We equip plants that make corrugated displays and packaging. They still glue large blanks by hand, and they want a hot melt XY gluing gantry that lays the beads on the top sheet of a stack.

1. Format: 1700 x 2500 mm. It must also take two stacks of smaller blanks, 1700 x 1150 mm each and of unequal height.
2. Stacks are up to 750 mm high. Two smaller stacks weigh up to 270 kg each, and one of full format up to 540 kg. All loading is from one short end. Every top sheet must meet the nozzle at the same height.
3. Glue: hot melt at 200 °C and cold glue, in one job. Allow 3 kg for the valves.
4. Speed: 2.8 m/s in both directions. Beads must lie within 2 mm of the drawn line.
5. Operators stand at the long sides and lift off glued blanks. The rim of the bed may be no higher than 1.0 m. A moving part must stop before it reaches a hand held over the bed.
6. Space: a bay 4.4 m wide and 5.2 m deep, measured with the machine open for loading, and 3.0 m high. Melter and glue supply stand inside it.
7. Empty mass: at most 1.3 t, as some plants work on an upper floor.
8. Supply: a 400 V three-phase socket for 32 A, with a connected load of 8.1 kW, and air at 6 bar.
9. Surroundings: indoors, one shift a day, with paper dust everywhere.
10. Volume: 20 machines a year. We aim at EUR 45,000 each for parts and labour.
11. The maker is a general machine builder who works in metal. His press brake is 1250 mm long, and there is no money for dies or moulds.

---

**What the stack asks for**

Gluing the top sheet of a 750 mm stack means that either the nozzle goes down to the sheet or the sheet comes up. A nozzle on a long quill would hang some 0.9 m below its beam when the stack is low. At 15.8 m/s², 3 kg of valves then gives 47.4 N × 0.9 m = 43 N m of swing. With the sheet brought up, the nozzle works 105 mm below the beam's middle, and the swing is 5.0 N m. So the stack rises.

Two stacks of unequal height rule out a single table. I use two, each with a 1700 x 1290 deck, in a well between two side units. The decks travel from 100 to 940 above the floor and the rim is at 900. A light beam at 938 stops each rise.

Only one short end is free, so two doors close the well there. A partition hangs between the tables. It lifts out for full-format blanks, and for sliding a stack through to the rear table.

**Lifting 270 kg from 100 mm**

Corner spindles would put eight long screws in paper dust. A scissor lift keeps its joints below the deck and folds flat, but its rams have little lever at the bottom: they lengthen only 0.061 mm per millimetre of rise.

- Load at the deck, with deck and arms: about 430 kg, or 4.2 kN.
- Pressure in two 55 mm rams: 4200 / (0.061 × 2 × 2376 mm²) = 14.5 N/mm², or 145 bar. With friction I expect 165.
- The pump gives 180 bar. A 50 mm bore would need 175 bar before friction, so it loses.

The four arms cross on one 45 mm axle. At the 200 bar relief setting a ram gives 47.5 kN. Over the 28 mm between arm centres that bends the axle to 47,500 × 28 / 8946 = 149 MPa. A pin with a 22 mm journal, like those at the arm ends, would see about 1270 MPa. The outer yoke, 75 x 20, is worse off than the axle: 47,500 × 103 / 18,750 = 261 MPa. Torsion and weld fatigue still have to be worked out, and the yoke thickened to suit.

Arms are 20 mm S355 plate, laser-cut, with their end pivots reamed in line after welding. Check valves hold the load, and a lowered deck stands on four steel rests. Two pins per table block the rollers for work under a raised deck.

One pump feeds both tables. By itself it would lift the lighter one first and tilt a full-format stack, and the light beams see only what reaches the rim. So each lift has a tilt sensor on the lower yoke of its arms. It is good to 0.1°, which is at most 1300 × 0.00175 = 2.3 mm of deck height. By these two the controller holds back the table that is ahead.

**One belt axis, used three times**

The cost aim settles the guides. Ball rails would need two straight machined seats about 3.5 m long. Instead I use a 50 x 70 aluminium track with two hardened 10 mm shafts rolled into it, and four profiled rollers on each carriage. The belt returns inside the track. Both side tracks and the bridge beam share this section, the pulleys, the bearings and most of the housing parts.

As a simply supported beam over 2310 mm, it sags about 0.8 mm under a 9 kg head. Oiled felt wipers at both ends of each carriage keep dust off the shafts.

**Reaching 2.8 m/s in a short bed**

Bridge, head and turning parts come to about 68 kg. The belt pulley gives 200 mm a turn, so full speed is 840 rpm.

- A 750 W servo with 7.2 N m peak, driving directly, gives 7.2 / 0.0318 = 226 N. The bridge would need about 1.2 m to reach speed.
- Through 5:1 at 95% it gives 1074 N and 15.8 m/s², which takes 0.25 m. The motor turns at 4200 rpm.
- The head is about 9 kg. A 400 W servo through 3:1 gives 340 N peak, or 38 m/s², which takes 0.10 m.

Driving one side only would rack the bridge with 1074 N × 1.11 m = 1.2 kN m. Two motors cost another servo and drive. One motor with a cross shaft does the job if the shaft is stiff. A plain 17 mm bar would wind up 1.7 mm at the belt under half the peak force, and would whirl near 440 rpm. A 30 x 2 tube winds up 0.4 mm and whirls near 1000 rpm.

Each end of the bridge's travel has two shock absorbers of 136 J. The bridge brings 0.5 × 68 × 2.8² = 267 J. A motor still pushing at its peak adds 1074 × 0.025 = 27 J, so they must be larger.

**Getting 200 °C glue to a moving head**

A melter on the bridge would add 37 kg. The energy at full speed would rise to 412 J, beyond the 272 J of the absorbers. The heated hose is 36 mm thick, too thick for the 24 mm high energy chain that carries the bridge's cables.

So the melter stands beside the bed, and the hose hangs from a boom on three spring balancers. The last one runs on a trolley along a 2250 mm rail above the bed. The hose is 4.1 m long; I estimate 3.8 m to the farthest corner. The stand is bolted to the floor, so that the boom cannot tip it.

A stand at the rear would make the machine at least 5.3 m deep with the doors open. At the side it is 3.95 m wide, which fits.

**A head that must not fail low**

An air cylinder of 20 mm bore lifts the valves by 40 mm with at most 314 mm² × 0.6 N/mm² = 188 N. Without air, a plain cylinder would let the nozzle drop to 952. That is still 6 mm above the sheet stops and 12 mm above the highest deck. But it is only 14 mm above the top sheet, where the hot nozzle would pinch and burn a hand. So the cylinder has an end lock, which keeps the raised head up without air. A head that is down when a trip dumps the air stays down. An air reservoir must raise it, and isn't in the model yet.

The hot gun sits on a 10 mm pad of glass-filled PPS. At 150 K difference, 0.35 × 0.00225 / 0.01 × 150 = 12 W passes into the aluminium plate. The cold glue valve and a teaching laser share a holder beside it.

**Guarding people who must reach in**

A fence would shut out the operators who lift blanks off. Instead, towers on the bridge carry light curtains ahead of and behind it, with safety edges on their ends. From 2.8 m/s the bridge runs about 67 mm before it brakes and 2.8² / (2 × 15.8) = 0.248 m while it does, 315 mm in all. So the towers reach 540 mm either way from the beam's middle, which puts the front curtain 339 mm ahead of the head. With a reach of 308 mm it would be 107, and the bridge would stop in time only from about 1.5 m/s. Aluminium sheets close the towers from the posts to the curtains, so that no hand gets in behind a curtain there at their height. Stop buttons stand at the four corners, and both doors have coded switches. A trip shuts the pump and all guarded valves, and makes the servos brake before they lose torque.

**Built without dies**

Most of the frame is 40 x 40 slotted profile, sawn, tapped and screwed. It weighs about 1.9 kg/m, against 3.3 for a 40 x 40 x 3 steel tube, and needs no 4 m welding jig. Panels are flat laser-cut sheet. The cable tray would be 1.7 m long, so it comes in lengths of 1250 and 479 for the brake. Carriages and pulley housings are milled from 15 mm 6061 plate, so that the four roller seats of a carriage come from one set-up.

Servos, gearboxes, melter, pumps, rams, balancers and switchgear are bought.

**Order of assembly, and service**

The well frame comes first, then the side frames. The lifts are lowered in while the top is open. Tracks, cross shaft, beam, head and towers follow, then panels, doors, cabinet and boom. Wiring is last. Eccentric roller bushes are turned with a flat spanner under the carriage plate. A draw screw on each carriage tensions its belt over 14 mm. The bridge is squared with one clamp coupling of the cross shaft slackened.

**Check against the brief**

1. Format: met. Between limit switches the hot nozzle covers 1780 x 2710. Each bay takes a 1700 x 1150 blank.
2. Stacks: met for height, with about 838 mm of room. Every top sheet is stopped at 938; its overrun is to be tested. The load isn't shown to be met, as the margin at the bottom is thin: 165 of 180 bar, and about 173 if a full-format stack lies against the doors and puts 290 kg on the front table. The friction in this is a guess; it has to be worked out, and the bore enlarged if the pump falls short. Keeping the tables level under a full-format stack, by their tilt sensors, is to be tested. The rear table is loaded only through the front bay, with the partition out. The decks are plain plate: at a friction of 0.3 a 270 kg stack takes 0.8 kN to slide and a full-format one 1.6 kN, so loading needs a truck that pushes.
3. Both glues: met, with a valve for each on the head. 3 kg: met for the lift, at 29 of its 160 N; the moment on its guide has to be worked out.
4. Speed: to be tested. By calculation it is reached if the X motor chosen holds its torque at 4200 rpm, and the cross shaft's whirl lies only about a fifth above its 840 rpm. The 2 mm is to be tested; the cross shaft takes 0.4 of it and the belts' stretch about 1.0 at peak force, and the gearbox's share has to be worked out. So is how the hanging hose follows at 15.8 m/s².
5. Rim height: met, at 900, and 946 over the sheet stops. Stopping before a hand: **missed**. For a hand that breaks a curtain, a stop in time from 2.8 m/s isn't shown yet: it needs about 315 mm, and the curtains lie 339 mm ahead of the head and 476 behind the beam, but the 315 assume 24 ms of response and full torque at 4200 rpm. Both must be confirmed from data sheets, and the stop measured. But at any speed, an arm held across a track meets a tower's safety edge before the curtain sees it. A safety laser scanner on top of each tower end must look down along the track ahead and stop the bridge in time; its reach has to be worked out, and its use in paper dust tested. An arm thrust in closer than that is still struck, so a risk assessment must settle how fast the bridge may run with people at the bed. Until that is settled, it must stand still while people work at the bed: even from 1.5 m/s it runs on 107 mm, and the safety edge is 22 deep. The towers are also open between their posts, beside the beam, so the curtains do not see a hand put through there from the side. Nor do they see a flat hand pushed in under a tower, where 40 mm stay open over the rim. Covers must close these gaps, and have to be laid out round the beam's end, its motor and the leads. The larger shock absorbers must also take the scanners and covers, at 3.9 J a kilogram. Each kilogram also adds 3.7 mm to the stop, of which the front curtain has 24 to spare. With the bridge parked at the rear, the front curtain stands 350 mm before the end of the bed, and the towers' tips 400. A blank lifted off there breaks the curtain and trips the machine, and the towers bar its way to the side. So while the bridge is parked, the safety controller must keep the torque off both drives and leave the curtains out of the trip. The blank must first be lifted toward the doors, by up to 400 mm; how well that goes is to be tested. On the right, the cabinet and the hose stand leave operators only 435 mm at the narrowest place. The cabinet, 210 mm deep, must move rearward along the same side, past the stand, which gives 645 mm. Its cable port, the panel behind it and the leads to the stand have to be laid out anew for that.
6. Space: met, at 3.95 x 4.57 m with a door open, and 2.72 m high.
7. Mass: estimated at 1160 of 1300 kg, to be weighed.
8. Supply: met for the socket and the 6 bar air. The busiest phase carries 24 A of 32. Rated powers add up to 8.05 of 8.1 kW, but the motors' losses have to be added, and the buyer asked if that exceeds his figure.
9. Dust: wipers and shielded rollers are fitted; their life is to be tested.
10. Volume and cost: 20 a year suit laser cutting and milling. Not costed; parts and labour must be priced against EUR 45,000 before release.
11. Maker's limits: met for the press brake, as no folded part is longer than 1250 mm, though the cable tray's bends take all of that. Open for dies: the track's section must be found among stock guide profiles, or be redrawn to fit one, as there is no money for an extrusion die.

The model that follows is still without the scanners, the covers beside the beam and under the towers, the larger shock absorbers, the head's air reservoir, the thicker outer yokes and the cabinet's new place. Its release waits for all of them, and for the safety controller's program for the parked bridge.

design.py (build123d, millimetres) builds the pieces and their assembly, and ends with product, the parts list, where each made piece names the folder of its shop programs. Its other words: bodies: what moves as one, the first standing still; joins: how the copies of a body hold; joints: a tree, each at 0 in the pose drawn; stops: copies that meet at the end of a range; loops: pins that close a linkage; couples: gears, screws, belts and cables; cables: drawn only; order: each copy with the way it comes from, and how far; show: about six seconds of the product at work; stands: false if it is held, hung or bolted down; mounted: what a wall, door or bench holds; yearly: how many are made in a year; spec: the ratings, loads, sizes and flows of such a product; drives: what moves each axis; tools: tool points with their payload. Part 1 of 6:

FILE: design.py
"""Hot melt XY gluing gantry, 1700 x 2500 format, with two hydraulic lift tables.

x runs across the machine, y from the doors to the rear, z up. s is -1 on the left and 1 on the right.
"""

import math
from collections import defaultdict, namedtuple
from contextlib import contextmanager
from functools import cache

from build123d import *


# ---------------------------------------------------------------- sizes: body
LENGTH, HALF_WIDTH, TOP, SKIRT = 3920, 1300, 900, 130
P, PANEL, LINER = 40, 3, 1.5  # frame profile, blue sheet, galvanised sheet
LEG_Z = 50  # the legs end here, on their feet
INNER_FACE, OUTER_FACE = 970, 1180  # the two blue faces of a side unit
INNER_X = INNER_FACE + PANEL + P / 2
OUTER_X = OUTER_FACE - PANEL - P / 2
WING_X = HALF_WIDTH - P / 2
END_Y = PANEL + P / 2
LEG_Y = (1390, LENGTH - 1390)
LOW_Z, MID_Z, OUTER_Z = SKIRT + P / 2, 690, 850  # the three rails behind the outer panels
RIM_Z = TOP - PANEL - P / 2
STRUT_Z = (230, 540)
SHORT_POST_Y = 270
OUTER_PANEL_TOP, COVER_EDGE = 885, 1038
DOOR_Y, WELL_LENGTH = 420, 2700
WELL_Y = (DOOR_Y + P, DOOR_Y + P + WELL_LENGTH)
SPLIT_Y = sum(WELL_Y) / 2
POST_X = INNER_X - P
WALL_X = POST_X - P / 2
UPRIGHT_Y = (DOOR_Y - P / 2, WELL_Y[1] + 1.5 * P, 3700)
HOUSING_Z = (680, 873)  # rails of the rear cross housing
SILL_Z = LEG_Z + P
DOOR_Z, DOOR_GAP = (135, 885), 3
DOOR_WIDTH = WALL_X - 5 - DOOR_GAP
HINGE_Z, HINGE_Y = (230, 790), DOOR_Y - 14
HINGE_X = WALL_X - 2.5
DOOR_OPEN = 93
BLANK_W = 1700  # the widest blank
STOP_TOP = 946  # nothing on the rim is higher than 947, so that the lowered head passes over it
STOP_T, STOP_SPACER = 6, 70  # the side stops stand off the liners, at the edge of the glue area
STOP_X = WALL_X - LINER - STOP_SPACER - STOP_T

# ---------------------------------------------------------------- sizes: belt axes
# A track's own frame: x along it, y across, z out of the face that the belt runs over.
TRACK_W, TRACK_H, TRACK_SLOT = 50, 70, -48
SHAFT_D, SHAFT_Y, SHAFT_Z = 10, 23.5, -13
ROLLER_Y = SHAFT_Y + 20.7  # LFR5201-10
BELT_W, BELT_T, BELT_Z = 25, 2, 7
TEETH, BELT_PITCH, PULLEY_R = 20, 10, 30.9  # AT10
PITCH_R = TEETH * BELT_PITCH / (2 * math.pi)
PULLEY_X, PULLEY_Z = 45, BELT_Z - PULLEY_R
CHEEK_T, CHEEK_H, CHEEK_LAP, CHEEK_OUT = 15, 76, 40, 105
END_PLATE_T = 15
SPINDLE_D, BEARING_D, BEARING_W = 17, 35, 10  # bearing 6003
CARRIAGE_Z, CARRIAGE_T, CARRIAGE_W = BELT_Z + BELT_T, 15, 130
FELT_T, WIPER_T, WIPER_W = 3, 12, 70
Shock = namedtuple("Shock", "d length stand stroke flats nut")  # fine thread; stand: how far the body stands out of its block
X_SHOCK, Y_SHOCK = Shock(25, 112, 17, 25, 30, 8), Shock(20, 80, 19, 13, 24, 6)
STOP_BLOCK_L, HOLDER_W, HOLDER_X = 60, 30, -26
TRACK_X, TRACK_TOP = OUTER_X - P / 2 - TRACK_W / 2, OUTER_Z - TRACK_SLOT
X_TRACK = LENGTH - 2 * (PANEL + P + END_PLATE_T + CHEEK_OUT)
X_CARRIAGE, X_ROLLERS = 440, 140
X_END = (LENGTH - X_TRACK) / 2 + CHEEK_LAP + STOP_BLOCK_L + X_SHOCK.stand + X_SHOCK.stroke + X_CARRIAGE / 2  # here the bridge meets its shock absorbers
BRIDGE_Y = 1875
X_RANGE, X_OVERTRAVEL = (X_END - BRIDGE_Y, LENGTH - X_END - BRIDGE_Y), (95, 65)  # the limit switches trip so far before the two ends
Y_TRACK, Y_CARRIAGE, Y_ROLLERS, Y_OVERTRAVEL = 2100, 140, 48, 17
Y_TRAVEL = Y_TRACK + 2 * (HOLDER_X - Y_SHOCK.stand - Y_SHOCK.stroke) - HOLDER_W - Y_CARRIAGE
BEAM_Z, BEAM_FACE = 1057, BRIDGE_Y + PULLEY_Z
HEAD_X = 445
Y_RANGE = (-Y_TRAVEL / 2 - HEAD_X, Y_TRAVEL / 2 - HEAD_X)
X_RATIO, Y_RATIO = 5, 3

# ---------------------------------------------------------------- sizes: towers and head
TOWER_FOOT = TRACK_TOP + CARRIAGE_Z + CARRIAGE_T
TOWER_Z, TOWER_HALF, TOWER_POST = (960, 1535), 540, 185  # the bridge stops within 315, and the front curtain lies 339 ahead of the head
TOWER_RAIL_Z, TIE_Z = 1410, 1317
HEAD_LIFT, NOZZLE_Z = 40, 992  # stroke
GUN_X, COLD_X = 30, -30
GUARD_W, GUARD_Z = 115, (NOZZLE_Z + 2, 1126)

# ---------------------------------------------------------------- sizes: lift tables
TABLE_Y = ((WELL_Y[0] + SPLIT_Y - P / 2) / 2, (WELL_Y[1] + SPLIT_Y + P / 2) / 2)
DECK_L, DECK_W, DECK_T = BLANK_W, 1290, 5
DECK_LOW, TABLE_STROKE, DECK_Z = 100, 840, 520
ARM, ARM_T, ARM_END, ARM_MID, ARM_GAP = 650, 20, 50, 80, 8
CHANNEL, ROLLER_D = (40, 60, 6), 46.5  # a roller bears on one flange, and is 1.5 clear of the other
BASE_T = 5
PIVOT_Z, PIVOT_DROP = (plate_t + CHANNEL[2] + ROLLER_D / 2 for plate_t in (BASE_T, DECK_T))

# ---------------------------------------------------------------- sizes: boom and stand
MAST_X, MAST_Y, MAST_TOP = 1925, (1460, 2190), 2720
BOOM_Y = sum(MAST_Y) / 2
TIP_X, TIP_Y = 135, (BOOM_Y - 1125, BOOM_Y + 1125)
STAND_X, SHELF_Z, STAND_LOW_Z, MAST_TIE_Z = 2550, 940, 200, 1572
ARM_TIE_X, KNEE_Z = 1240, 1815

X, Y, Z = Vector(1, 0, 0), Vector(0, 1, 0), Vector(0, 0, 1)
SIDES = (-1, 1)
BLUE, GREY, BLACK, LIFT_PAINT = "#1f4fa8 paint", "#c4c6c4 paint", "black paint", "#6b7076 paint"
ALLOY, SHEET_ALLOY, STEEL = "aluminium 6061-T6", "aluminium 5052-H32", "mild steel S235"
PITCH = {3: 0.5, 4: 0.7, 5: 0.8, 6: 1, 8: 1.25, 10: 1.5, 12: 1.75}
FINE = 1.5  # pitch of the shock absorbers
CLEAR = {3: 3.4, 4: 4.5, 5: 5.5, 6: 6.6, 8: 9, 12: 13.5}
SEAT = {4: 8, 5: 10, 6: 11, 8: 14}
UP = (Align.CENTER, Align.CENTER, Align.MIN)
DOWN = (Align.CENTER, Align.CENTER, Align.MAX)

# ================================================================ the parts list
pieces = {}


def title(make):
    return make.__name__.removeprefix("make_").replace("_", " ").capitalize()


def made(material="aluminium 6063-T6", finish="aluminium"):
    def listed(make):
        pieces[title(make)] = {"folder": make.__name__.removeprefix("make_"), "material": material, "finish": finish}
        return cache(make)
    return listed


def bought(name, finish, grams=None, **more):
    def listed(make):
        pieces[title(make)] = {"bought": name, "finish": finish, **({"grams": grams} if grams else {}), **more}
        return cache(make)
    return listed


def thread(d, start, way, length, male=False, pitch=None):
    return {"male": male, "d": d, "pitch": pitch or PITCH[d], "from": list(Vector(start)), "to": list(Vector(start) + way * length)}


def threads_of(bores):
    return [thread(b.d, b.at, b.along, b.depth) for b in bores if b.kind in ("tapped", "threaded")]


def spread(first, last, count):
    return [round(first + (last - first) * k / (count - 1)) for k in range(count)]


def corners(a, b):
    return [(i * a, j * b) for i in SIDES for j in SIDES]


# ================================================================ features
Bore = namedtuple("Bore", "at along d depth kind seat", defaults=("plain", 0))  # kind: plain, reamed, dowel (blind), tapped (blind), threaded (through), fine (through), sunk, countersunk


def block(x0, x1, y0, y1, z0, z1, mode=Mode.ADD):
    with Locations(((x0 + x1) / 2, (y0 + y1) / 2, (z0 + z1) / 2)):
        return Box(abs(x1 - x0), abs(y1 - y0), abs(z1 - z0), mode=mode)


def rod(start, way, d, length, mode=Mode.ADD):
    with Locations(Plane(Vector(start), z_dir=way)):
        return Cylinder(d / 2, length, align=UP, mode=mode)


def hexagon(start, way, flats, length, mode=Mode.ADD):
    with BuildSketch(Plane(Vector(start), z_dir=way)) as outline:
        RegularPolygon(flats / 2, 6, major_radius=False)
    extrude(outline.sketch, length, mode=mode)


def half_section(*points):
    """(radius, z) corners, to be revolved about z."""
    with BuildSketch(Plane.XZ) as outline:
        Polygon(*points, align=None)
    return outline.sketch


def core_size(d):
    return round(d - PITCH[d], 1)


@cache
def hole_shape(d, depth, kind, seat):
    """Along z from its mouth. d is the screw's size in a sunk or countersunk hole, and the major diameter of a thread."""
    r = (CLEAR[d] if kind in ("sunk", "countersunk") else d) / 2
    mouth, floor = [(r, 0)], [(0, depth)]
    if kind == "sunk":
        mouth = [(SEAT[d] / 2, 0), (SEAT[d] / 2, seat), (r, seat)]
    if kind == "countersunk":
        mouth = [(1.13 * d, 0), (r, 1.13 * d - r)]
    if kind == "dowel":
        floor = [(r - 0.1, depth), (r - 0.1, depth + 0.5), (0, depth + 0.5 + 0.6 * r)]
    if kind == "tapped":
        core, end = core_size(d), depth + 3 * PITCH[d]
        floor = [(core / 2, depth), (core / 2, end), (0, end + 0.3 * core)]
    with BuildPart() as part:
        revolve(half_section((0, 0), *mouth, (r, depth), *floor), Axis.Z)
    return part.part


def drill(bores):
    if bores:
        add([Plane(Vector(b.at), z_dir=b.along).location * hole_shape(*b[2:]) for b in bores], mode=Mode.SUBTRACT)


def box_outline(x0, x1, y0, y1):
    return [(x0, y0), (x1, y0), (x1, y1), (x0, y1)]


def plate(outline, thickness, holes=(), d=CLEAR[6], radius=0, windows=(), bores=(), long_holes=()):
    """A flat piece on z = 0. windows: (x, y, d) or (x, y, length, width); long_holes: (x, y, length, width, angle)."""
    with BuildPart() as part:
        with BuildSketch() as flat:
            Polygon(*outline, align=None)
            if radius:
                fillet(flat.vertices(), radius)
            if holes:
                with Locations(*holes):
                    Circle(d / 2, mode=Mode.SUBTRACT)
            for x, y, *size in windows:
                with Locations((x, y)):
                    if len(size) == 1:
                        Circle(size[0] / 2, mode=Mode.SUBTRACT)
                    else:
                        RectangleRounded(*size, min(5, min(size) / 4), mode=Mode.SUBTRACT)
            for x, y, length, width, angle in long_holes:
                with Locations((x, y)):
                    SlotOverall(length, width, rotation=angle, mode=Mode.SUBTRACT)
        extrude(amount=thickness, dir=Z)
        drill(bores)
    return part.part


Tray = namedtuple("Tray", "length width t walls holes")  # walls: {side: height}; holes: (face, a, b, d) or (face, a, b, length, width)
WALL_WAY = {"+x": X, "-x": -X, "+y": Y, "-y": -Y}


def floor_half(form, side):
    """From the middle to where the flat floor ends on that side."""
    return (form.length if "x" in side else form.width) / 2 - 2 * form.t * (side in form.walls)


def tray(form):
    """Sheet on z = 0 with walls bent up at a radius of one thickness, and open corners. In a wall, a runs along it and b is the height."""
    t = form.t
    with BuildPart() as part:
        block(-floor_half(form, "-x"), floor_half(form, "+x"), -floor_half(form, "-y"), floor_half(form, "+y"), 0, t)
        for side, height in form.walls.items():
            out, edge, other = WALL_WAY[side], floor_half(form, side), "y" if "x" in side else "x"
            along = WALL_WAY["+" + other]
            first, last = -floor_half(form, "-" + other), floor_half(form, "+" + other)
            with BuildSketch(Plane(out * edge + along * first, x_dir=out, z_dir=out.cross(Z))):
                with Locations((0, 2 * t)):
                    Circle(2 * t)
                    Circle(t, mode=Mode.SUBTRACT)
                Rectangle(2 * t, 2 * t, align=Align.MIN, mode=Mode.INTERSECT)
                with Locations((t, 2 * t)):
                    Rectangle(t, height - 2 * t, align=Align.MIN)
            extrude(amount=last - first, dir=along)
        by_size = defaultdict(list)
        for face, a, b, *size in form.holes:
            by_size[tuple(size)].append(Plane((a, b, 0)) if face == "floor" else Plane(wall_at(form, face, a, b)).offset(-t / 2))
        for size, planes in by_size.items():
            with BuildSketch(*planes):
                Circle(size[0] / 2) if len(size) == 1 else RectangleRounded(*size, min(3, min(size) / 4))
            extrude(amount=1.1 * t, both=True, mode=Mode.SUBTRACT)
    return part.part


def wall_at(form, side, a, b):
    """On the outer face of a tray's wall, with z looking out."""
    along = Y if "x" in side else X
    return at(WALL_WAY[side] * (floor_half(form, side) + 2 * form.t) + along * a + Z * b, WALL_WAY[side], along)


# ================================================================ slotted profiles
Slot = namedtuple("Slot", "lip width wall depth")
WIDE_SLOT, SMALL_SLOT, SLOT_MOUTH, CORE_D = Slot(4, 20, 8, 12.25), Slot(2.2, 16.5, 5, 9), 8.2, 6.8
Section = namedtuple("Section", "w h slot cores")  # cores: the y of each core bore
S40, S30 = Section(40, 40, WIDE_SLOT, (0,)), Section(30, 30, SMALL_SLOT, (0,))
S80, S60, TIP = Section(40, 80, WIDE_SLOT, (-20, 20)), Section(40, 60, WIDE_SLOT, (0,)), Section(30, 60, SMALL_SLOT, (-15, 15))
TRACK = Section(TRACK_W, TRACK_H, SMALL_SLOT, ())


def slots_of(section):
    """The mouth of each slot, and the way it faces."""
    if section is TRACK:
        return [(Vector(s * TRACK_W / 2, TRACK_SLOT), X * s) for s in SIDES]
    return [(Vector(0, s * section.h / 2), Y * s) for s in SIDES] + [(Vector(s * section.w / 2, y), X * s) for s in SIDES for y in section.cores]


@cache
def profile_outline(section):
    w, h, slot, cores = section
    half = [(0, SLOT_MOUTH / 2), (slot.lip, SLOT_MOUTH / 2), (slot.lip, slot.width / 2), (slot.wall, slot.width / 2), (slot.depth, slot.width / 2 - slot.depth + slot.wall)]
    with BuildSketch() as outline:
        if section is TRACK:
            with Locations((0, -h / 2)):
                RectangleRounded(w, h, 2)
                Rectangle(BELT_W + 3, h - 10, mode=Mode.SUBTRACT)  # the belt returns in here
            with Locations([(s * SHAFT_Y, SHAFT_Z) for s in SIDES]):
                Circle(SHAFT_D / 2, mode=Mode.SUBTRACT)
            with Locations([(s * (w / 2 - 5.5), -29) for s in SIDES]):
                Rectangle(5, 14, mode=Mode.SUBTRACT)
        else:
            RectangleRounded(w, h, w / 10)
            with Locations([(0, y) for y in cores]):
                Circle(CORE_D / 2, mode=Mode.SUBTRACT)
            void = w / 2 - slot.width / 2 - (4.6 if w == 40 else 3.6)
            with Locations(corners(w / 4 + slot.width / 4, h / 2 - w / 4 + slot.width / 4)):
                Rectangle(void, void, mode=Mode.SUBTRACT)
            if len(cores) == 2:
                Rectangle(w - 6, w - slot.width - 5, mode=Mode.SUBTRACT)
            if section is S60:
                with Locations(corners(12.5, 15)):
                    Rectangle(9, 4.5, mode=Mode.SUBTRACT)
        for mouth, out in slots_of(section):
            side = Z.cross(out)
            Polygon(*[mouth - out * a + side * b for a, b in half + [(a, -b) for a, b in half[::-1]]], align=None, mode=Mode.SUBTRACT)
    return outline.sketch


Member = namedtuple("Member", "section length ends seats", defaults=((0, 0), ()))  # ends: the thread in each end; seats: counterbored screw holes
Seat = namedtuple("Seat", "z head d offset", defaults=(8, 0))  # M8 goes into the end of another member, M6 into a slot nut
TAPPED, ON_FOOT = (8, 8), (12, 8)
members = {}


def member_bores(form):
    w, h, slot, cores = form.section
    bores = [Bore(Vector(0, y, z), way, d, 30 if d == 12 else 24, "tapped") for d, z, way in zip(form.ends, (0, form.length), (Z, -Z)) if d for y in cores]
    for z, head, d, offset in form.seats:
        through, side = (w, Y) if head.X else (h, X)
        bores.append(Bore(head * (through / 2) + side * offset + Z * z, -head, d, through, "sunk", slot.depth))
    return bores


def member(name):
    """A length of profile along z from 0."""
    form = members[name]
    with BuildPart() as part:
        extrude(profile_outline(form.section), form.length)
        drill(member_bores(form))
    return part.part


def mirrored(name):
    """Lists the other hand of a member."""
    form = members[name]
    members[name + " mirrored"] = form._replace(seats=[Seat(z, Vector(h.X, -h.Y), d, -o if h.X else o) for z, h, d, o in form.seats])


# ================================================================ standard parts
@cache
def make_cap_screw(d, length):
    head, key = {3: (5.5, 2.5), 4: (7, 3), 5: (8.5, 4), 6: (10, 5), 8: (13, 6)}[d]
    with BuildPart() as part:
        rod((0, 0, 0), Z, head, d)
        rod((0, 0, 0), -Z, d, length)
        hexagon((0, 0, d), -Z, key, 0.55 * d, Mode.SUBTRACT)
    return part.part


@cache
def make_button_screw(d, length):
    head, key, high = {4: (7.6, 2.5, 2.2), 5: (9.5, 3, 2.75), 6: (10.5, 4, 3.3), 8: (14, 5, 4.4)}[d]
    with BuildPart() as part:
        revolve(half_section((0, -length), (d / 2, -length), (d / 2, 0), (head / 2, 0), (head / 2, 0.3 * high), (0.25 * head, high), (0, high)), Axis.Z)
        hexagon((0, 0, high), -Z, key, 0.6 * high, Mode.SUBTRACT)
    return part.part


@cache
def make_flat_screw(d, length):
    with BuildPart() as part:
        revolve(half_section((0, -length), (d / 2, -length), (d / 2, -0.62 * d), (1.12 * d, 0), (0, 0)), Axis.Z)
        hexagon((0, 0, 0), -Z, {4: 2.5, 5: 3, 6: 4, 8: 5}[d], 0.4 * d, Mode.SUBTRACT)
    return part.part


@cache
def make_nut(d):
    flats, high = {4: (7, 3.2), 5: (8, 4.7), 6: (10, 5.2), 12: (18, 10.8)}[d]
    with BuildPart() as part:
        hexagon((0, 0, 0), Z, flats, high)
        rod((0, 0, 0), Z, d, high, Mode.SUBTRACT)
    return part.part


@bought("hammer nut M6, slot 8, toothed, with a retaining spring", "zinc steel", 3, material="steel", threads=[thread(6, (0, 0, 2), -Z, 6)])
def make_slot_nut():  # z = 0 bears under the lips
    with BuildPart() as part:
        block(-7.2, 7.2, -3.8, 3.8, -4, 0)
        chamfer(part.edges().filter_by(Axis.Y).group_by(Axis.Z)[0], 1.8)
        rod((0, 0, 0), Z, 7.6, 2)
        rod((0, 0, 2), -Z, 6, 6, Mode.SUBTRACT)
    return part.part


@bought("levelling foot M12, pad 48", "black plastic", 95, material="steel", threads=[thread(12, (0, 0, 72), -Z, 48, True)])
def make_foot():
    with BuildPart() as part:
        revolve(half_section((0, 0), (24, 0), (24, 6), (20, 10), (9, 16), (0, 16)), Axis.Z)
        hexagon((0, 0, 16), Z, 13, 8)
        rod((0, 0, 24), Z, 12, 48)
    return part.part


BRACKET_HOLE, BRACKET_T = 24, 5


@bought("die-cast corner bracket 38 x 38 x 28", "aluminium", 30, material="aluminium")
def make_corner_bracket():
    with BuildPart() as part:
        with BuildSketch(Plane.XZ):
            Polygon((0, 0), (38, 0), (38, BRACKET_T), (BRACKET_T, 38), (0, 38), align=None)
        extrude(amount=14, both=True)
        block(BRACKET_T, 38, -11, 11, BRACKET_T, 38, Mode.SUBTRACT)
        drill([Bore((BRACKET_HOLE, 0, 0), Z, CLEAR[6], BRACKET_T), Bore((0, 0, BRACKET_HOLE), X, CLEAR[6], BRACKET_T)])
    return part.part


PEG_L = 8


def end_cap(section):
    with BuildPart() as part:
        with BuildSketch():
            RectangleRounded(section.w, section.h, section.w / 10)
        extrude(amount=3)
        for y in section.cores:
            rod((0, y, 0), -Z, CORE_D + 0.04, PEG_L)
    return part.part


@bought("profile end cap 40 x 40", "black plastic", 6, material="PA6")
def make_large_cap():
    return end_cap(S40)


@bought("profile end cap 30 x 30", "black plastic", 3, material="PA6")
def make_small_cap():
    return end_cap(S30)


# ================================================================ placing, and the order of assembly
places, bodies, joins, order = defaultdict(list), defaultdict(list), [], []
joints, stops, couples, loops, drives, cables = [], [], [], [], [], []
now = {"body": "frame", "steps": order}
slots = defaultdict(list)  # of every member placed so far, by the way they face: (start, along, length, shape)


def at(origin, z=Z, x=None):
    return (Plane(Vector(origin), z_dir=z) if x is None else Plane(Vector(origin), x_dir=x, z_dir=z)).location


def point(place, *local):
    return (place * Pos(*local)).position


def way_of(place, way):
    return point(place, way) - place.position


def numbers(vector):
    return tuple(round(v, 12) + 0 for v in vector)


def copy(piece, place):
    places[piece].append(place)
    name = f"{piece}-{len(places[piece])}"
    bodies[now["body"]].append(name)
    return name


def step(names, way, travel=60, **how):
    now["steps"].append({"put": list(names), **({"from": numbers(way), "travel": travel} if way else {}), **how})


def put(piece, place, way, travel=60, join=None, **how):
    """One copy in a step of its own. join: (the other copy, how)."""
    name = copy(piece, place)
    step([name], way, travel, **how)
    if join:
        joins.append([name, *join])
    return name


@contextmanager
def on(body):
    before, now["body"] = now["body"], body
    yield
    now["body"] = before


@contextmanager
def aside(name, way, travel=100, **how):
    """What is put inside is built as a group, which then goes in as one."""
    outer, now["steps"] = now["steps"], []
    yield
    outer.append({"group": name, "steps": now["steps"]})
    now["steps"] = outer
    step(["@" + name], way, travel, **how)


def screws(kind, d, length, points, way, room=30, then=None):
    """then: further moves, where a screw is brought in round a corner."""
    name = f"{kind} screw M{d}x{length}"
    pieces[name] = {"bought": f"{dict(Cap='ISO4762', Button='ISO7380', Flat='ISO10642')[kind]} M{d}x{length}", "finish": "zinc steel"}
    names = [copy(name, at(p, way)) for p in points]
    if then:
        step(names, None, path=[numbers(way * (length + room)), *then])
    else:
        step(names, way, length + room)


def nuts(d, points, way):
    pieces[f"Nut M{d}"] = {"bought": f"ISO4032 M{d}", "finish": "zinc steel"}
    step([copy(f"Nut M{d}", at(p, way)) for p in points], way, 2 * d + 4)


def screw_up(place, bores, kind, length, **how):
    """Screws into all these holes of a placed piece, which face one way."""
    d = next((d for d in CLEAR if CLEAR[d] == bores[0].d), bores[0].d)
    screws(kind, d, length, [point(place, Vector(b.at) + b.along * b.seat) for b in bores], -way_of(place, bores[0].along), **how)


def slot_behind(spot, out):
    spot = tuple(spot)
    for start, along, length, slot in slots[numbers(out)]:
        run = sum((p - q) * a for p, q, a in zip(spot, start, along))
        if 3 < run < length - 3 and math.dist(spot, [q + a * run for q, a in zip(start, along)]) < 0.6:
            return Vector(along), slot
    raise ValueError(f"no slot at {spot}")


def slot_nuts(points, out):
    """Each drops through the mouth, and is turned a quarter under the lips; its spring keeps it in place in an upright slot."""
    for spot in points:
        along, slot = slot_behind(spot, out)
        put("Slot nut", at(spot - out * slot.lip, out, out.cross(along)), out, 14, turn={"at": numbers(spot), "axis": numbers(out), "angle": 90})


def slot_screws(points, out, grip, kind="Button", **how):
    """M6 screws through a grip of that thickness, as long as the slot allows."""
    by_length = defaultdict(list)
    for spot in points:
        room = grip + min(slot_behind(spot, out)[1].depth - 0.6, 10.5)
        by_length[max(n for n in (8, 10, 12, 16, 20, 25, 30, 35, 40, 45, 50, 55, 60, 70) if n <= room)].append(spot + out * grip)
    for length, heads in by_length.items():
        screws(kind, 6, length, heads, out, **how)


def screw_on(piece, place, holes, grip, way=None, travel=40, kind="Button", under=0, flipped=False, **how):
    """A piece that lies on z = 0 against slotted members, with its nuts and screws. under: what lies between; flipped: its top lies against them."""
    out = way_of(place, -Z if flipped else Z)
    points = [point(place, x, y, grip * flipped) - out * under for x, y in holes]
    slot_nuts(points, out)
    name = put(piece, place, None if "path" in how else way or out, travel, **how)
    slot_screws(points, out, grip + under, kind)
    return name


def sheet_on(piece, origin, u, v, out, holes, thickness=PANEL, **how):
    """A flat sheet whose x and y run along u and v, against a face that looks toward out; a mirror image is the same sheet turned over."""
    flipped = u.cross(v).dot(out) < 0
    return screw_on(piece, at(Vector(origin) + out * (thickness * flipped), u.cross(v), u), holes, thickness, flipped=flipped, **how)


Placed = namedtuple("Placed", "name place form")


def bar(piece, start, along, x, way, travel=60, y=None):
    """A member from start. With y given, the hand is taken whose x and y lie so."""
    if y is not None and along.cross(x).dot(y) < 0:
        piece += " mirrored"
    place, form = at(start, along, x), members[piece]
    for mouth, out in slots_of(form.section):
        slots[numbers(way_of(place, out))].append((tuple(point(place, mouth)), tuple(along), form.length, form.section.slot))
    return Placed(put(piece, place, way, travel), place, form)


def seat_points(placed, d, only=None):
    bores = [b for b in member_bores(placed.form) if b.kind == "sunk" and b.d == d]
    found = [(point(placed.place, b.at + b.along * b.depth), -way_of(placed.place, b.along), b.depth - b.seat) for b in bores]
    return [f for f in found if only is None or f[1].dot(only) > 0.99]


def bolt(*placed, only=None, d=8, reach=17):
    """Screws into the seats of these members; only: those whose heads face this way."""
    batches = defaultdict(list)
    for spot, out, grip in (f for p in placed for f in seat_points(p, d, only)):
        batches[numbers(out), grip].append(spot)
    for (out, grip), points in batches.items():
        if d == 6:
            slot_screws(points, Vector(out), grip, "Cap")
        else:
            screws("Cap", 8, 5 * round((grip + reach) / 5), [p + Vector(out) * grip for p in points], Vector(out))


def bracket(corner, a, b):
    """In the corner between a face that looks toward a and one that looks toward b."""
    holes = [(Vector(corner) + b * BRACKET_HOLE, a), (Vector(corner) + a * BRACKET_HOLE, b)]
    for spot, out in holes:
        slot_nuts([spot], out)
    put("Corner bracket", at(corner, a, b), (a + b).normalized(), 20)
    for spot, out in holes:
        slot_screws([spot], out, BRACKET_T)


def cap(placed, end, piece):
    out = way_of(placed.place, Z if end else -Z)
    put(piece, at(point(placed.place, 0, 0, placed.form.length * end), out, way_of(placed.place, X)), out, 12, join=(placed.name, "press"))


def feet(*spots):
    for x, y in spots:
        with aside(f"foot at {x:g}, {y:g}", -Z, 30):
            put("Foot", Pos(x, y, 0), Z)
            pieces["Nut M12"] = {"bought": "ISO4032 M12", "finish": "zinc steel"}
            put("Nut M12", at((x, y, LEG_Z), -Z), Z, 40)


# ================================================================ side units and well: members
LEG_TOP, END_SPAN = TOP - P, WING_X - INNER_X - P
BAY = LEG_Y[0] - END_Y - P
MIDDLE = LENGTH / 2  # the long rails are in two lengths, which the tracks and the well rails tie together
TRACK_BOLTS = spread(400, MIDDLE - 100, 3)
END_PLATE_BOLT = 12
INNER_STATIONS = sorted((*UPRIGHT_Y, *LEG_Y))
DIVIDER_Y, DIVIDER_HALF, DIVIDER_RISE = SPLIT_Y + S30.w / 2, POST_X + 30, 42  # the divider lies on the covers, and the partition hangs under it
PARTITION_HALF, PARTITION_Z, PARTITION_POSTS = WALL_X - 3, (175, TOP - DIVIDER_RISE), spread(-860, 860, 3)
REAR_SEATS = [Seat(y - MIDDLE, X) for y in INNER_STATIONS if y > MIDDLE]
members.update({
    "End leg": Member(S40, LEG_TOP - LEG_Z, ON_FOOT, [Seat(z - LEG_Z, X) for z in (LOW_Z, MID_Z - P, MID_Z)]),
    "End top rail": Member(S40, WING_X - INNER_X + P, seats=[Seat(P / 2, X), Seat(WING_X - INNER_X + P / 2, X)] + [Seat(TRACK_X + k * END_PLATE_BOLT - INNER_X + P / 2, Y) for k in SIDES]),
    "End mid rail": Member(S80, END_SPAN, TAPPED, [Seat(OUTER_X - INNER_X - P / 2, X, offset=P / 2)]),
    "End low rail": Member(S40, END_SPAN, TAPPED, [Seat(OUTER_X - INNER_X - P / 2, X)]),
    "Side leg": Member(S40, OUTER_Z - P / 2 - LEG_Z, ON_FOOT, [Seat(z - LEG_Z, X) for z in STRUT_Z] + [Seat(z - LEG_Z, Y) for z in (LOW_Z, MID_Z)]),
    "Bay low rail": Member(S40, BAY, TAPPED),
    "Bay mid rail": Member(S40, BAY, TAPPED, [Seat(SHORT_POST_Y - END_Y - P / 2, X)]),
    "Centre rail": Member(S40, LEG_Y[1] - LEG_Y[0] - P),
    "Short post": Member(S40, OUTER_Z - MID_Z - P, TAPPED),
    "Track rail": Member(S40, MIDDLE - SHORT_POST_Y + P / 2, seats=[Seat(y - SHORT_POST_Y + P / 2, X) for y in (SHORT_POST_Y, LEG_Y[0])] + [Seat(y - SHORT_POST_Y + P / 2, Y, 6) for y in TRACK_BOLTS]),
    "Front inner rail": Member(S40, MIDDLE - END_Y - P / 2, seats=[Seat(y - END_Y - P / 2, X) for y in INNER_STATIONS if y < MIDDLE]),
    "Rear top rail": Member(S40, UPRIGHT_Y[-1] + P / 2 - MIDDLE, seats=REAR_SEATS),
    "Rear low rail": Member(S40, MIDDLE - END_Y - P / 2, seats=REAR_SEATS),
    "Upright": Member(S40, RIM_Z - LOW_Z - P, TAPPED),
    "Strut upright": Member(S40, RIM_Z - LOW_Z - P, TAPPED, [Seat(z - LOW_Z - P / 2, X) for z in STRUT_Z]),
    "Strut": Member(S40, OUTER_X - INNER_X - P, TAPPED),
    "Well post": Member(S40, RIM_Z + P / 2 - LEG_Z, (12, 0), [Seat(SILL_Z + P / 2 - LEG_Z, X)] + [Seat(z - LEG_Z, Y) for z in (LOW_Z, RIM_Z)]),
    "Well rail": Member(S40, WELL_LENGTH, TAPPED, [Seat(y, -X, 6) for y in spread(180, WELL_LENGTH - 180, 4)]),
    "Sill": Member(S80, 2 * WALL_X, TAPPED),
    "Cross rail": Member(S40, 2 * WALL_X, TAPPED),
    "Housing rail": Member(S40, 2 * INNER_X - P),
    "Divider": Member(S30, 2 * DIVIDER_HALF, seats=[Seat(DIVIDER_HALF + x, X, 6) for x in PARTITION_POSTS] + [Seat(DIVIDER_HALF + s * POST_X, -X, 6) for s in SIDES]),
    "Partition rail": Member(S30, 2 * PARTITION_HALF),
    "Door rail": Member(S40, DOOR_WIDTH, seats=[Seat(P / 2, X), Seat(DOOR_WIDTH - P / 2, X)]),
    "Door stile": Member(S40, DOOR_Z[1] - DOOR_Z[0] - 2 * P, TAPPED),
})
for handed in ("End top rail", "End mid rail", "Side leg", "Track rail", "Well post"):
    mirrored(handed)


@made()
def make_end_leg():
    return member("End leg")


@made()
def make_end_top_rail():
    return member("End top rail")


@made()
def make_end_top_rail_mirrored():
    return mirror(make_end_top_rail(), Plane.XZ)


@made()
def make_end_mid_rail():
    return member("End mid rail")


@made()
def make_end_mid_rail_mirrored():
    return mirror(make_end_mid_rail(), Plane.XZ)


@made()
def make_end_low_rail():
    return member("End low rail")


@made()
def make_side_leg():
    return member("Side leg")


@made()
def make_side_leg_mirrored():
    return mirror(make_side_leg(), Plane.XZ)


@made()
def make_bay_low_rail():
    return member("Bay low rail")


@made()
def make_bay_mid_rail():
    return member("Bay mid rail")


@made()
def make_centre_rail():
    return member("Centre rail")


@made()
def make_short_post():
    return member("Short post")


@made()
def make_track_rail():
    return member("Track rail")


@made()
def make_track_rail_mirrored():
    return mirror(make_track_rail(), Plane.XZ)


@made()
def make_front_inner_rail():
    return member("Front inner rail")


@made()
def make_rear_top_rail():
    return member("Rear top rail")


@made()
def make_rear_low_rail():
    return member("Rear low rail")


@made()
def make_upright():
    return member("Upright")


@made()
def make_strut_upright():
    return member("Strut upright")


@made()
def make_strut():
    return member("Strut")


@made()
def make_well_post():
    return member("Well post")


@made()
def make_well_post_mirrored():
    return mirror(make_well_post(), Plane.XZ)


@made()
def make_well_rail():
    return member("Well rail")


@made()
def make_sill():
    return member("Sill")


@made()
def make_cross_rail():
    return member("Cross rail")


@made()
def make_housing_rail():
    return member("Housing rail")


@made()
def make_divider():
    return member("Divider")


@made()
def make_partition_rail():
    return member("Partition rail")


@made()
def make_door_rail():
    return member("Door rail")


@made()
def make_door_stile():
    return member("Door stile")


# ================================================================ side units and well: sheets, each drawn in the machine's own x, y or z
SEAM, GROMMET_D = 0.5, 12
END_HOLES = [(x, z) for x in (INNER_X, WING_X) for z in (LOW_Z + 22, 395, 620, TOP - P / 2)]
STOP_BOX_Z, STOP_BOX_HOLES, STOP_CABLE_Z = 865, (-44, 44), 780
OUTER_ROWS = (LOW_Z, MID_Z, OUTER_Z)
OUTER_HOLES = [(y, z) for y in spread(310, LEG_Y[0] - 70, 4) for z in OUTER_ROWS] + [(80, z) for z in OUTER_ROWS[:2]] + [(LEG_Y[0], z) for z in (330, 470)]
CENTRE_HOLES = [(y, z) for y in spread(LEG_Y[0] + 90, LEG_Y[1] - 90, 4) for z in OUTER_ROWS]
CABINET_Y, CABINET_Z, CABINET_W, CABINET_H, CABINET_D = LENGTH / 2, 450, 800, 660, 210
CABINET_HOLES = [(CABINET_Y + k * 340, z) for k in SIDES for z in OUTER_ROWS[:2]]
CABINET_PORT = (CABINET_Y + 150, 215, 240, 50)
CONSOLE_Y = 750
CONSOLE_HOLES = [(CONSOLE_Y + k * 230, OUTER_Z) for k in SIDES]
CONSOLE_PANEL_HOLES = [(y, z) for y, z in OUTER_HOLES if z != OUTER_Z or abs(y - CONSOLE_Y) > 320]
CABINET_PANEL_HOLES = [(y, z) for y, z in CENTRE_HOLES if z == OUTER_Z or abs(y - CABINET_Y) > CABINET_W / 2]
CONSOLE_PORT, MOTOR_PORT, DOOR_SWITCH_PORT = (CONSOLE_Y, 790, 24), (260, 590, 36), (365, 843, GROMMET_D)
INNER_HOLES = [(y, z) for y in (80, 215, 360) for z in (LOW_Z, RIM_Z)] + [(y, 520) for y in (END_Y, UPRIGHT_Y[0])] + [(END_Y, 845)]
BUMPER_Y, BUMPER_Z = 90, (168, 852)
REAR_INNER_HOLES = [(y, z) for y in (UPRIGHT_Y[1], UPRIGHT_Y[2], LENGTH - END_Y) for z in (220, 600)] + [(3460, LOW_Z)]
FRONT_COVER_HOLES = [(INNER_X, y) for y in spread(130, LEG_Y[0] - 70, 5)] + [(POST_X, y) for y in spread(520, LEG_Y[0] - 70, 3)]
CENTRE_COVER_HOLES = [(INNER_X, y) for y in (LEG_Y[0] + 110, LEG_Y[1] - 110)] + [(POST_X, LENGTH / 2)]
PUSHER_Y, SENSOR_Y, GROMMET_X = (790, 2 * SPLIT_Y - 790), (1446, 2 * SPLIT_Y - 1446), 1024
TUBE_PORT_Y, SENSOR_PORT_Y = [y - 40 for y in PUSHER_Y], [y + 20 for y in SENSOR_Y]
REAR_COVER_HOLES = [(INNER_X, y) for y in spread(LEG_Y[1] + 70, UPRIGHT_Y[2] - 50, 4)] + [(POST_X, y) for y in (LEG_Y[1] + 70, WELL_Y[1] - 60)]
HOUSING_HOLES = [(x, y) for x in spread(70, 880, 3) for y in (UPRIGHT_Y[1], LENGTH - END_Y)]
APRON_HOLES = [(x, z) for x in spread(70, 880, 3) for z in HOUSING_Z]
REAR_WALL_HOLES = [(s * POST_X, z) for s in SIDES for z in (250, 600)] + [(x, SILL_Z + P / 2) for x in spread(-800, 800, 3)]
BAY_LENGTH = SPLIT_Y - P / 2 - WELL_Y[0]
TAB_Y = 330  # the lifts' tabs share these screws
SIDE_LINER_HOLES = [(y, z) for y in (-620, 620) for z in (LOW_Z, RIM_Z)]
PARTITION_HOLES = [(x, PARTITION_Z[1] - S30.h / 2) for x in spread(-890, 890, 6)]
REAR_RAIL_Z = HOUSING_Z[1]
REAR_LINER_HOLES = [(x, z) for x in spread(-860, 860, 4) for z in (SILL_Z + P / 2, REAR_RAIL_Z)]
SHEET_STOP_Y, SHEET_STOP_W, SHEET_STOP_HOLES = 470, 100, [(-30, 0), (30, 0)]
SHEET_STOP_SEATS = [Bore((x, y, STOP_T), -Z, 6, STOP_T, "countersunk") for x, y in SHEET_STOP_HOLES]
RAMP_W, RAMP_FROM, RAMP_R, RAMP_ANGLE, RAMP_L = 40, 50, 10, 30, 156  # leads a rising stack in
RAMP_WINDOW = (RIM_Z - RAMP_FROM - 133, RAMP_W + 4, 30)  # its tip lies behind the liner
DOOR_STOP_LOW, DOOR_STOP_LAND, DOOR_STOP_BEVEL = -26, 0.5, 20
PANEL_BLOCK_X, DOOR_STOP_X, CATCH_X = 665, 290, 75
DOOR_SHEET_HOLES = [(x, z) for x in spread(90, DOOR_WIDTH - 90, 3) for z in (DOOR_Z[0] + P / 2, DOOR_Z[1] - P / 2)] + [(x, sum(DOOR_Z) / 2) for x in (DOOR_GAP + P / 2, DOOR_GAP + DOOR_WIDTH - P / 2)]


def pusher_holes(y):
    return [(x, y + 26) for x in (POST_X, INNER_X)]


def outer_outline(notch=()):
    return [(PANEL + P, SKIRT), (LEG_Y[0] + P / 2 - SEAM, SKIRT), (LEG_Y[0] + P / 2 - SEAM, OUTER_PANEL_TOP), *(notch or [(PANEL + P, OUTER_PANEL_TOP)])]


def centre_outline():
    return box_outline(LEG_Y[0] + P / 2 + SEAM, LEG_Y[1] - P / 2 - SEAM, SKIRT, OUTER_PANEL_TOP)


@made(SHEET_ALLOY, BLUE)
def make_end_panel():
    return plate(box_outline(INNER_FACE, HALF_WIDTH, SKIRT, TOP), PANEL, END_HOLES + [(TRACK_X + x, TOP - P / 2) for x in STOP_BOX_HOLES], windows=[(TRACK_X, STOP_CABLE_Z, GROMMET_D)])


@made(SHEET_ALLOY, BLUE)
def make_outer_panel():
    return plate(outer_outline(), PANEL, OUTER_HOLES)


@made(SHEET_ALLOY, BLUE)
def make_console_panel():
    return plate(outer_outline(), PANEL, CONSOLE_PANEL_HOLES + CONSOLE_HOLES, windows=[(*CONSOLE_PORT[:2], GROMMET_D)])


@made(SHEET_ALLOY, BLUE)
def make_motor_panel():
    return plate(outer_outline([(190, OUTER_PANEL_TOP), (190, 825), (PANEL + P, 825)]), PANEL, OUTER_HOLES, windows=[MOTOR_PORT])


@made(SHEET_ALLOY, BLUE)
def make_centre_panel():
    return plate(centre_outline(), PANEL, CENTRE_HOLES)


@made(SHEET_ALLOY, BLUE)
def make_cabinet_panel():
    return plate(centre_outline(), PANEL, CABINET_PANEL_HOLES + CABINET_HOLES, windows=[CABINET_PORT])


@made(SHEET_ALLOY, BLUE)
def make_inner_panel():
    return plate(box_outline(PANEL, DOOR_Y - SEAM, SKIRT, TOP - PANEL), PANEL, INNER_HOLES, windows=[DOOR_SWITCH_PORT])


@made(SHEET_ALLOY, BLUE)
def make_rear_inner_panel():
    return plate(box_outline(WELL_Y[1] + P + PANEL + SEAM, LENGTH - PANEL, SKIRT, HOUSING_Z[0] - P / 2 - SEAM), PANEL, REAR_INNER_HOLES)


@made(SHEET_ALLOY, BLUE)
def make_front_cover():
    start, end = PANEL + P + SEAM, LEG_Y[0] - SEAM
    return plate([(INNER_FACE, start), (COVER_EDGE, start), (COVER_EDGE, end), (WALL_X, end), (WALL_X, WELL_Y[0]), (INNER_FACE, WELL_Y[0])], PANEL, FRONT_COVER_HOLES + pusher_holes(PUSHER_Y[0]), windows=[(GROMMET_X, TUBE_PORT_Y[0], GROMMET_D)])


@made(SHEET_ALLOY, BLUE)
def make_centre_cover():
    return plate(box_outline(WALL_X, COVER_EDGE, LEG_Y[0] + SEAM, LEG_Y[1] - SEAM), PANEL, CENTRE_COVER_HOLES + [(POST_X, y) for y in (*SENSOR_Y, DIVIDER_Y)], windows=[(GROMMET_X, y, GROMMET_D) for y in SENSOR_PORT_Y])


@made(SHEET_ALLOY, BLUE)
def make_rear_cover():  # its tongue covers a coupling of the cross shaft
    start, end, post = LEG_Y[1] + SEAM, LENGTH - PANEL - P - SEAM, WELL_Y[1] + P
    cheek_x, cheek_y = TRACK_X - TRACK_W / 2 - CHEEK_T - 2, (LENGTH + X_TRACK) / 2 - CHEEK_LAP + 5
    return plate([(WALL_X, start), (COVER_EDGE, start), (COVER_EDGE, cheek_y), (cheek_x, cheek_y), (cheek_x, end), (INNER_FACE, end), (INNER_FACE, post), (WALL_X, post)], PANEL, REAR_COVER_HOLES + pusher_holes(PUSHER_Y[1]), windows=[(GROMMET_X, TUBE_PORT_Y[1], GROMMET_D)])


@made(SHEET_ALLOY, BLUE)
def make_housing_cover():
    post = WELL_Y[1] + P + SEAM
    return plate([(SEAM, WELL_Y[1]), (WALL_X - SEAM, WELL_Y[1]), (WALL_X - SEAM, post), (INNER_FACE - SEAM, post), (INNER_FACE - SEAM, LENGTH), (SEAM, LENGTH)], PANEL, HOUSING_HOLES)


@made(SHEET_ALLOY, BLUE)
def make_apron():
    return plate(box_outline(SEAM, INNER_FACE - SEAM, HOUSING_Z[0] - P / 2, HOUSING_Z[1] + P / 2), PANEL, APRON_HOLES)


@made(SHEET_ALLOY, BLUE)
def make_rear_wall():
    return plate(box_outline(-INNER_FACE, INNER_FACE, SILL_Z, HOUSING_Z[0] - P / 2 - SEAM), PANEL, REAR_WALL_HOLES)


GALVANISED = ("galvanised steel DX51D", "zinc steel")


@made(*GALVANISED)
def make_side_liner():
    shared = [(k * TAB_Y, LOW_Z) for k in SIDES] + [(k * SHEET_STOP_Y + x, RIM_Z) for k in SIDES for x, _ in SHEET_STOP_HOLES]
    return plate(box_outline(-BAY_LENGTH / 2 + 2, BAY_LENGTH / 2 - 2, SKIRT, TOP - PANEL), LINER, SIDE_LINER_HOLES + shared, windows=[(k * SHEET_STOP_Y, *RAMP_WINDOW) for k in SIDES])


@made(*GALVANISED)
def make_partition_liner():
    return plate(box_outline(-PARTITION_HALF, PARTITION_HALF, *PARTITION_Z), LINER, PARTITION_HOLES, radius=3)


@made(*GALVANISED)
def make_rear_liner():
    return plate(box_outline(-WALL_X + 2, WALL_X - 2, SILL_Z, STOP_TOP - 5), LINER, REAR_LINER_HOLES, radius=5)


@made(*GALVANISED)
def make_door_sheet():
    shared = [(DOOR_STOP_X + x, DOOR_Z[1] - P / 2) for x, _ in SHEET_STOP_HOLES]
    return plate(box_outline(DOOR_GAP + 4, DOOR_GAP + DOOR_WIDTH - 6, *DOOR_Z), LINER, DOOR_SHEET_HOLES + shared, radius=3)


def sheet_stop_outline(tongue):
    """The face that the blanks bear on, with so much of the ramp's tongue under it."""
    half = [(RAMP_W / 2, -tongue), (RAMP_W / 2, 10 - RAMP_FROM), (SHEET_STOP_W / 2, -10), (SHEET_STOP_W / 2, STOP_TOP - RIM_Z)]
    with BuildSketch() as outline:
        Polygon(*half, *[(-x, y) for x, y in half[::-1]], align=None)
        fillet(outline.vertices().filter_by_position(Axis.Y, 1 - RAMP_FROM, STOP_TOP), 10)
    return outline.sketch


@made(SHEET_ALLOY, "aluminium")
def make_sheet_stop():
    with BuildPart() as part:
        extrude(sheet_stop_outline(RAMP_FROM), STOP_T, dir=Z)
        revolve(part.faces().sort_by(Axis.Y)[0], Axis((0, -RAMP_FROM, -RAMP_R), X), RAMP_ANGLE)
        extrude(part.faces().sort_by(Axis.Y)[0], RAMP_L)
        drill(SHEET_STOP_SEATS)
    return part.part


SPACER_TAP = Bore((0, 0, STOP_SPACER), -Z, 6, 14, "tapped")


@bought(f"hexagon spacer M6 x {STOP_SPACER}, male and female", "zinc steel", material="steel", threads=[thread(6, (0, 0, 0), -Z, 10, True), *threads_of([SPACER_TAP])])
def make_stop_spacer():
    with BuildPart() as part:
        hexagon((0, 0, 0), Z, 10, STOP_SPACER)
        rod((0, 0, 0), -Z, 6, 10)
        drill([SPACER_TAP])
    return part.part


GUIDE_T, GUIDE_HOLES = 12, [Bore((k * 10, LOW_Z, 0), Z, CLEAR[6], 12) for k in SIDES]


@made("acetal (POM)", "black plastic")
def make_partition_guide():  # the partition's lower edge drops into its V
    floor = PARTITION_Z[0] - 1
    half = [(P / 2, LOW_Z - 12), (P / 2, floor + 24), (12, floor + 24), (LINER, floor)]
    return plate(half + [(-x, z) for x, z in half[::-1]], GUIDE_T, bores=GUIDE_HOLES)


@made(SHEET_ALLOY, "aluminium")
def make_latch_plate():
    return plate(box_outline(-38, 38, -28, 22), PANEL, LATCH_HOLES, radius=4)


@made("stainless steel 430", "stainless steel")
def make_catch_plate():
    return plate(box_outline(-30, 30, -58, 20), PANEL, CATCH_HOLES, radius=5)


LATCH_HOLES, CATCH_HOLES = [(10, 0), (28, 0)], [(-16, 0), (16, 0)]
PANEL_BLOCK_HOLE = Bore((0, 0, 12), -Z, 6, 12, "sunk", 4)


@made(ALLOY)
def make_panel_block():  # backs the door sheet
    with BuildPart() as part:
        block(-35, 35, -15, P / 2, 0, 12)
        drill([PANEL_BLOCK_HOLE])
    return part.part


@made("acetal (POM)", "black plastic")
def make_divider_stop():
    return plate(box_outline(-85, 85, -15, 15), 8, bores=DIVIDER_STOP_HOLES, radius=4)


DIVIDER_STOP_HOLES = [Bore((k * 55, 0, 8), -Z, 6, 8, "sunk", 4) for k in SIDES]
DIVIDER_STOP_X = (255, 445)


def spacer(length):
    with BuildPart() as part:
        revolve(half_section((3.3, 0), (10.5, 0), (11, 0.5), (11, length - 0.5), (10.5, length), (3.3, length)), Axis.Z)
    return part.part


@made(ALLOY)
def make_divider_spacer():
    return spacer(DIVIDER_RISE)


HINGE_LEAF, HINGE_HIGH, HINGE_T = 39, 86, 5
HINGE_HOLES = [(P / 2 + 2.5, k * 26) for k in SIDES]

def hinge_leaf(knuckles):
    """The leaf lies on z = 0 along +x; the pin stands along y."""
    axis = DOOR_Y - HINGE_Y
    with BuildPart() as part:
        block(3, HINGE_LEAF, -HINGE_HIGH / 2, HINGE_HIGH / 2, 0, HINGE_T)
        for first, last in knuckles:
            rod((0, first, axis), Y, 14, last - first)
            block(3, 7, first, last, 0, axis)
        drill([Bore((x, y, 0), Z, CLEAR[6], HINGE_T) for x, y in HINGE_HOLES])
        if len(knuckles) == 2:
            rod((0, -HINGE_HIGH / 2, axis), Y, 8, HINGE_HIGH)
        else:
            rod((0, -HINGE_HIGH / 2, axis), Y, 8.1, HINGE_HIGH, Mode.SUBTRACT)
    return part.part


@bought("profile hinge 78 x 86", "aluminium", 90, material="aluminium")
def make_hinge_post_leaf():
    return hinge_leaf([(-HINGE_HIGH / 2, -20), (20, HINGE_HIGH / 2)])


@bought("profile hinge 78 x 86", "aluminium", 65, material="aluminium")
def make_hinge_door_leaf():
    return hinge_leaf([(-19.9, 19.9)])


@bought("self-adhesive door bumper 64 x 14", "grey rubber", 8, material="rubber")
def make_door_bumper():
    with BuildPart() as part:
        with BuildSketch():
            SlotOverall(64, 14)
        extrude(amount=BUMPER_T)
    return part.part


BUMPER_T = round(INNER_FACE - HINGE_X - (HINGE_Y - BUMPER_Y + 32) * math.tan(math.radians(DOOR_OPEN - 90)) + (DOOR_Y - HINGE_Y) / math.cos(math.radians(DOOR_OPEN - 90)), 1)


@bought("slot magnet catch, 40 N", "black plastic", 12, material="steel")
def make_door_magnet():  # sits in the sill's slot, behind the catch plate
    return slot_insert(36)


DOOR_SWITCH_X = 130  # from the closing edges


def slot_insert(length):
    with BuildPart() as part:
        block(-length / 2, length / 2, -SLOT_MOUTH / 2 + 0.05, SLOT_MOUTH / 2 - 0.05, -WIDE_SLOT.depth, 0)
    return part.part


@bought("transponder-coded safety door switch 24 V, two channels, on at 8 mm and off at 15, 5-core cable", "yellow plastic", 20, material="PBT-GF30")
def make_door_switch():  # bonded into the sill's upper slot
    return slot_insert(40)


@bought("coded actuator for the door switch", "yellow plastic", 5, material="PBT-GF30")
def make_door_actuator():  # bonded into the door's lowest slot, 5 over its switch
    return slot_insert(30)


def grommet(d):
    """Its head lies on z = 0; its barb catches behind a panel."""
    r = d / 2
    with BuildPart() as part:
        revolve(half_section((r - 2, 1.5), (r + 2, 1.5), (r + 2, 0), (r, 0), (r, -PANEL), (r + 0.6, -PANEL), (r - 0.5, -PANEL - 2), (r - 2, -PANEL - 2)), Axis.Z)
    return part.part


@bought("snap-in grommet, hole 12, bore 8", "black rubber", 1, material="TPE")
def make_grommet():
    return grommet(GROMMET_D)


@bought("snap-in grommet, hole 36, bore 32", "black rubber", 3, material="TPE")
def make_motor_grommet():
    return grommet(MOTOR_PORT[2])


def snap_in(panel, spot, out, piece="Grommet"):
    put(piece, at(spot, out), out, 10, join=(panel, "snap"))


def end_frame(s, e):
    """e is -1 at the front and 1 at the rear."""
    y, out = LENGTH / 2 + e * (LENGTH / 2 - END_Y), X * s
    start = s * (INNER_X + P / 2)
    inner = bar("End leg", (s * INNER_X, y, LEG_Z), Z, -out, Z)
    rails = [bar("End low rail", (start, y, LOW_Z), out, Y * e, out), bar("End mid rail", (start, y, MID_Z - P / 2), out, Y * e, out, y=Z)]
    bolt(inner)
    bolt(bar("End leg", (s * WING_X, y, LEG_Z), Z, out, out))
    top = bar("End top rail", (s * (INNER_X - P / 2), y, TOP - P / 2), out, Z, Z, y=Y * e)
    bolt(top, only=Z)
    cap(top, 1, "Large cap")
    feet((s * INNER_X, y), (s * WING_X, y))
    return rails, top


def side_frame(s):
    out, x, inner = X * s, s * OUTER_X, s * INNER_X
    ends = (END_Y + P / 2, LENGTH - END_Y - P / 2)
    low = bar("Front inner rail", (inner, ends[0], LOW_Z), Y, -Z, Z), bar("Rear low rail", (inner, MIDDLE, LOW_Z), Y, -Z, Z)
    uprights = [bar("Strut upright" if y in LEG_Y else "Upright", (inner, y, LOW_Z + P / 2), Z, -out, Z) for y in INNER_STATIONS]
    bolt(*low)
    bolt(bar("Front inner rail", (inner, ends[0], RIM_Z), Y, Z, Z), bar("Rear top rail", (inner, MIDDLE, RIM_Z), Y, Z, Z))
    for y in LEG_Y:
        for z in STRUT_Z:
            bar("Strut", (s * (INNER_X + P / 2), y, z), out, Y, out)
    bolt(*uprights)
    mid_rails = []
    for e, y, end in zip(SIDES, LEG_Y, ends):
        leg = bar("Side leg", (x, y, LEG_Z), Z, out, out, y=-Y * e)
        bolt(leg, only=out)
        bar("Bay low rail", (x, end, LOW_Z), -Y * e, Z, out)
        mid_rails.append(bar("Bay mid rail", (x, end, MID_Z), -Y * e, -Z, out))
        bolt(leg, only=-Y * e)
        bar("Short post", (x, LENGTH / 2 + e * (LENGTH / 2 - SHORT_POST_Y), MID_Z + P / 2), Z, X, Z)
        feet((x, y))
    bolt(*mid_rails)
    track_rails = [bar("Track rail", (x, MIDDLE + e * members["Track rail"].length, OUTER_Z), -Y * e, Z, Z, y=out) for e in SIDES]
    bolt(*track_rails)
    for z in (LOW_Z, MID_Z):
        bar("Centre rail", (x, LEG_Y[0] + P / 2, z), Y, Z, out)
        for e, y in zip(SIDES, LEG_Y):
            bracket((x, y - e * P / 2, z + P / 2), Z, -Y * e)
    tops = []
    for e, end in zip(SIDES, ends):
        with aside(f"end frame {s}, {e}", Y * e):
            rails, top = end_frame(s, e)
        bolt(*rails)
        bracket((inner, end, LOW_Z + P / 2), Z, -Y * e)
        tops.append(top)
    bracket((inner, ends[0], RIM_Z - P / 2), -Z, Y)
    return track_rails, tops


def well_frame():
    rails = {s: [bar("Well rail", (s * POST_X, WELL_Y[0], LOW_Z), Y, X * s, X * s)] for s in SIDES}
    for e, y in zip(SIDES, WELL_Y):
        posts = [bar("Well post", (s * POST_X, y + e * P / 2, LEG_Z), Z, X * s, Y * e, y=Y * e) for s in SIDES]
        bar("Sill", (-WALL_X, y + e * P / 2, SILL_Z), X, Y, Y * e)
        for s, post in zip(SIDES, posts):
            bolt(post, only=X * s)
        rails[e, "posts"] = posts
    for s in SIDES:
        rails[s].append(bar("Well rail", (s * POST_X, WELL_Y[0], RIM_Z), Y, X * s, Z))
    for e in SIDES:
        bolt(*rails[e, "posts"], only=Y * e)
    bar("Cross rail", (-WALL_X, WELL_Y[1] + P / 2, REAR_RAIL_Z), X, Z, Z)
    for s in SIDES:
        bracket((s * WALL_X, WELL_Y[1] + P / 2, REAR_RAIL_Z - P / 2), -Z, -X * s)
    feet(*[(s * POST_X, y + e * P / 2) for s in SIDES for e, y in zip(SIDES, WELL_Y)])
    return rails
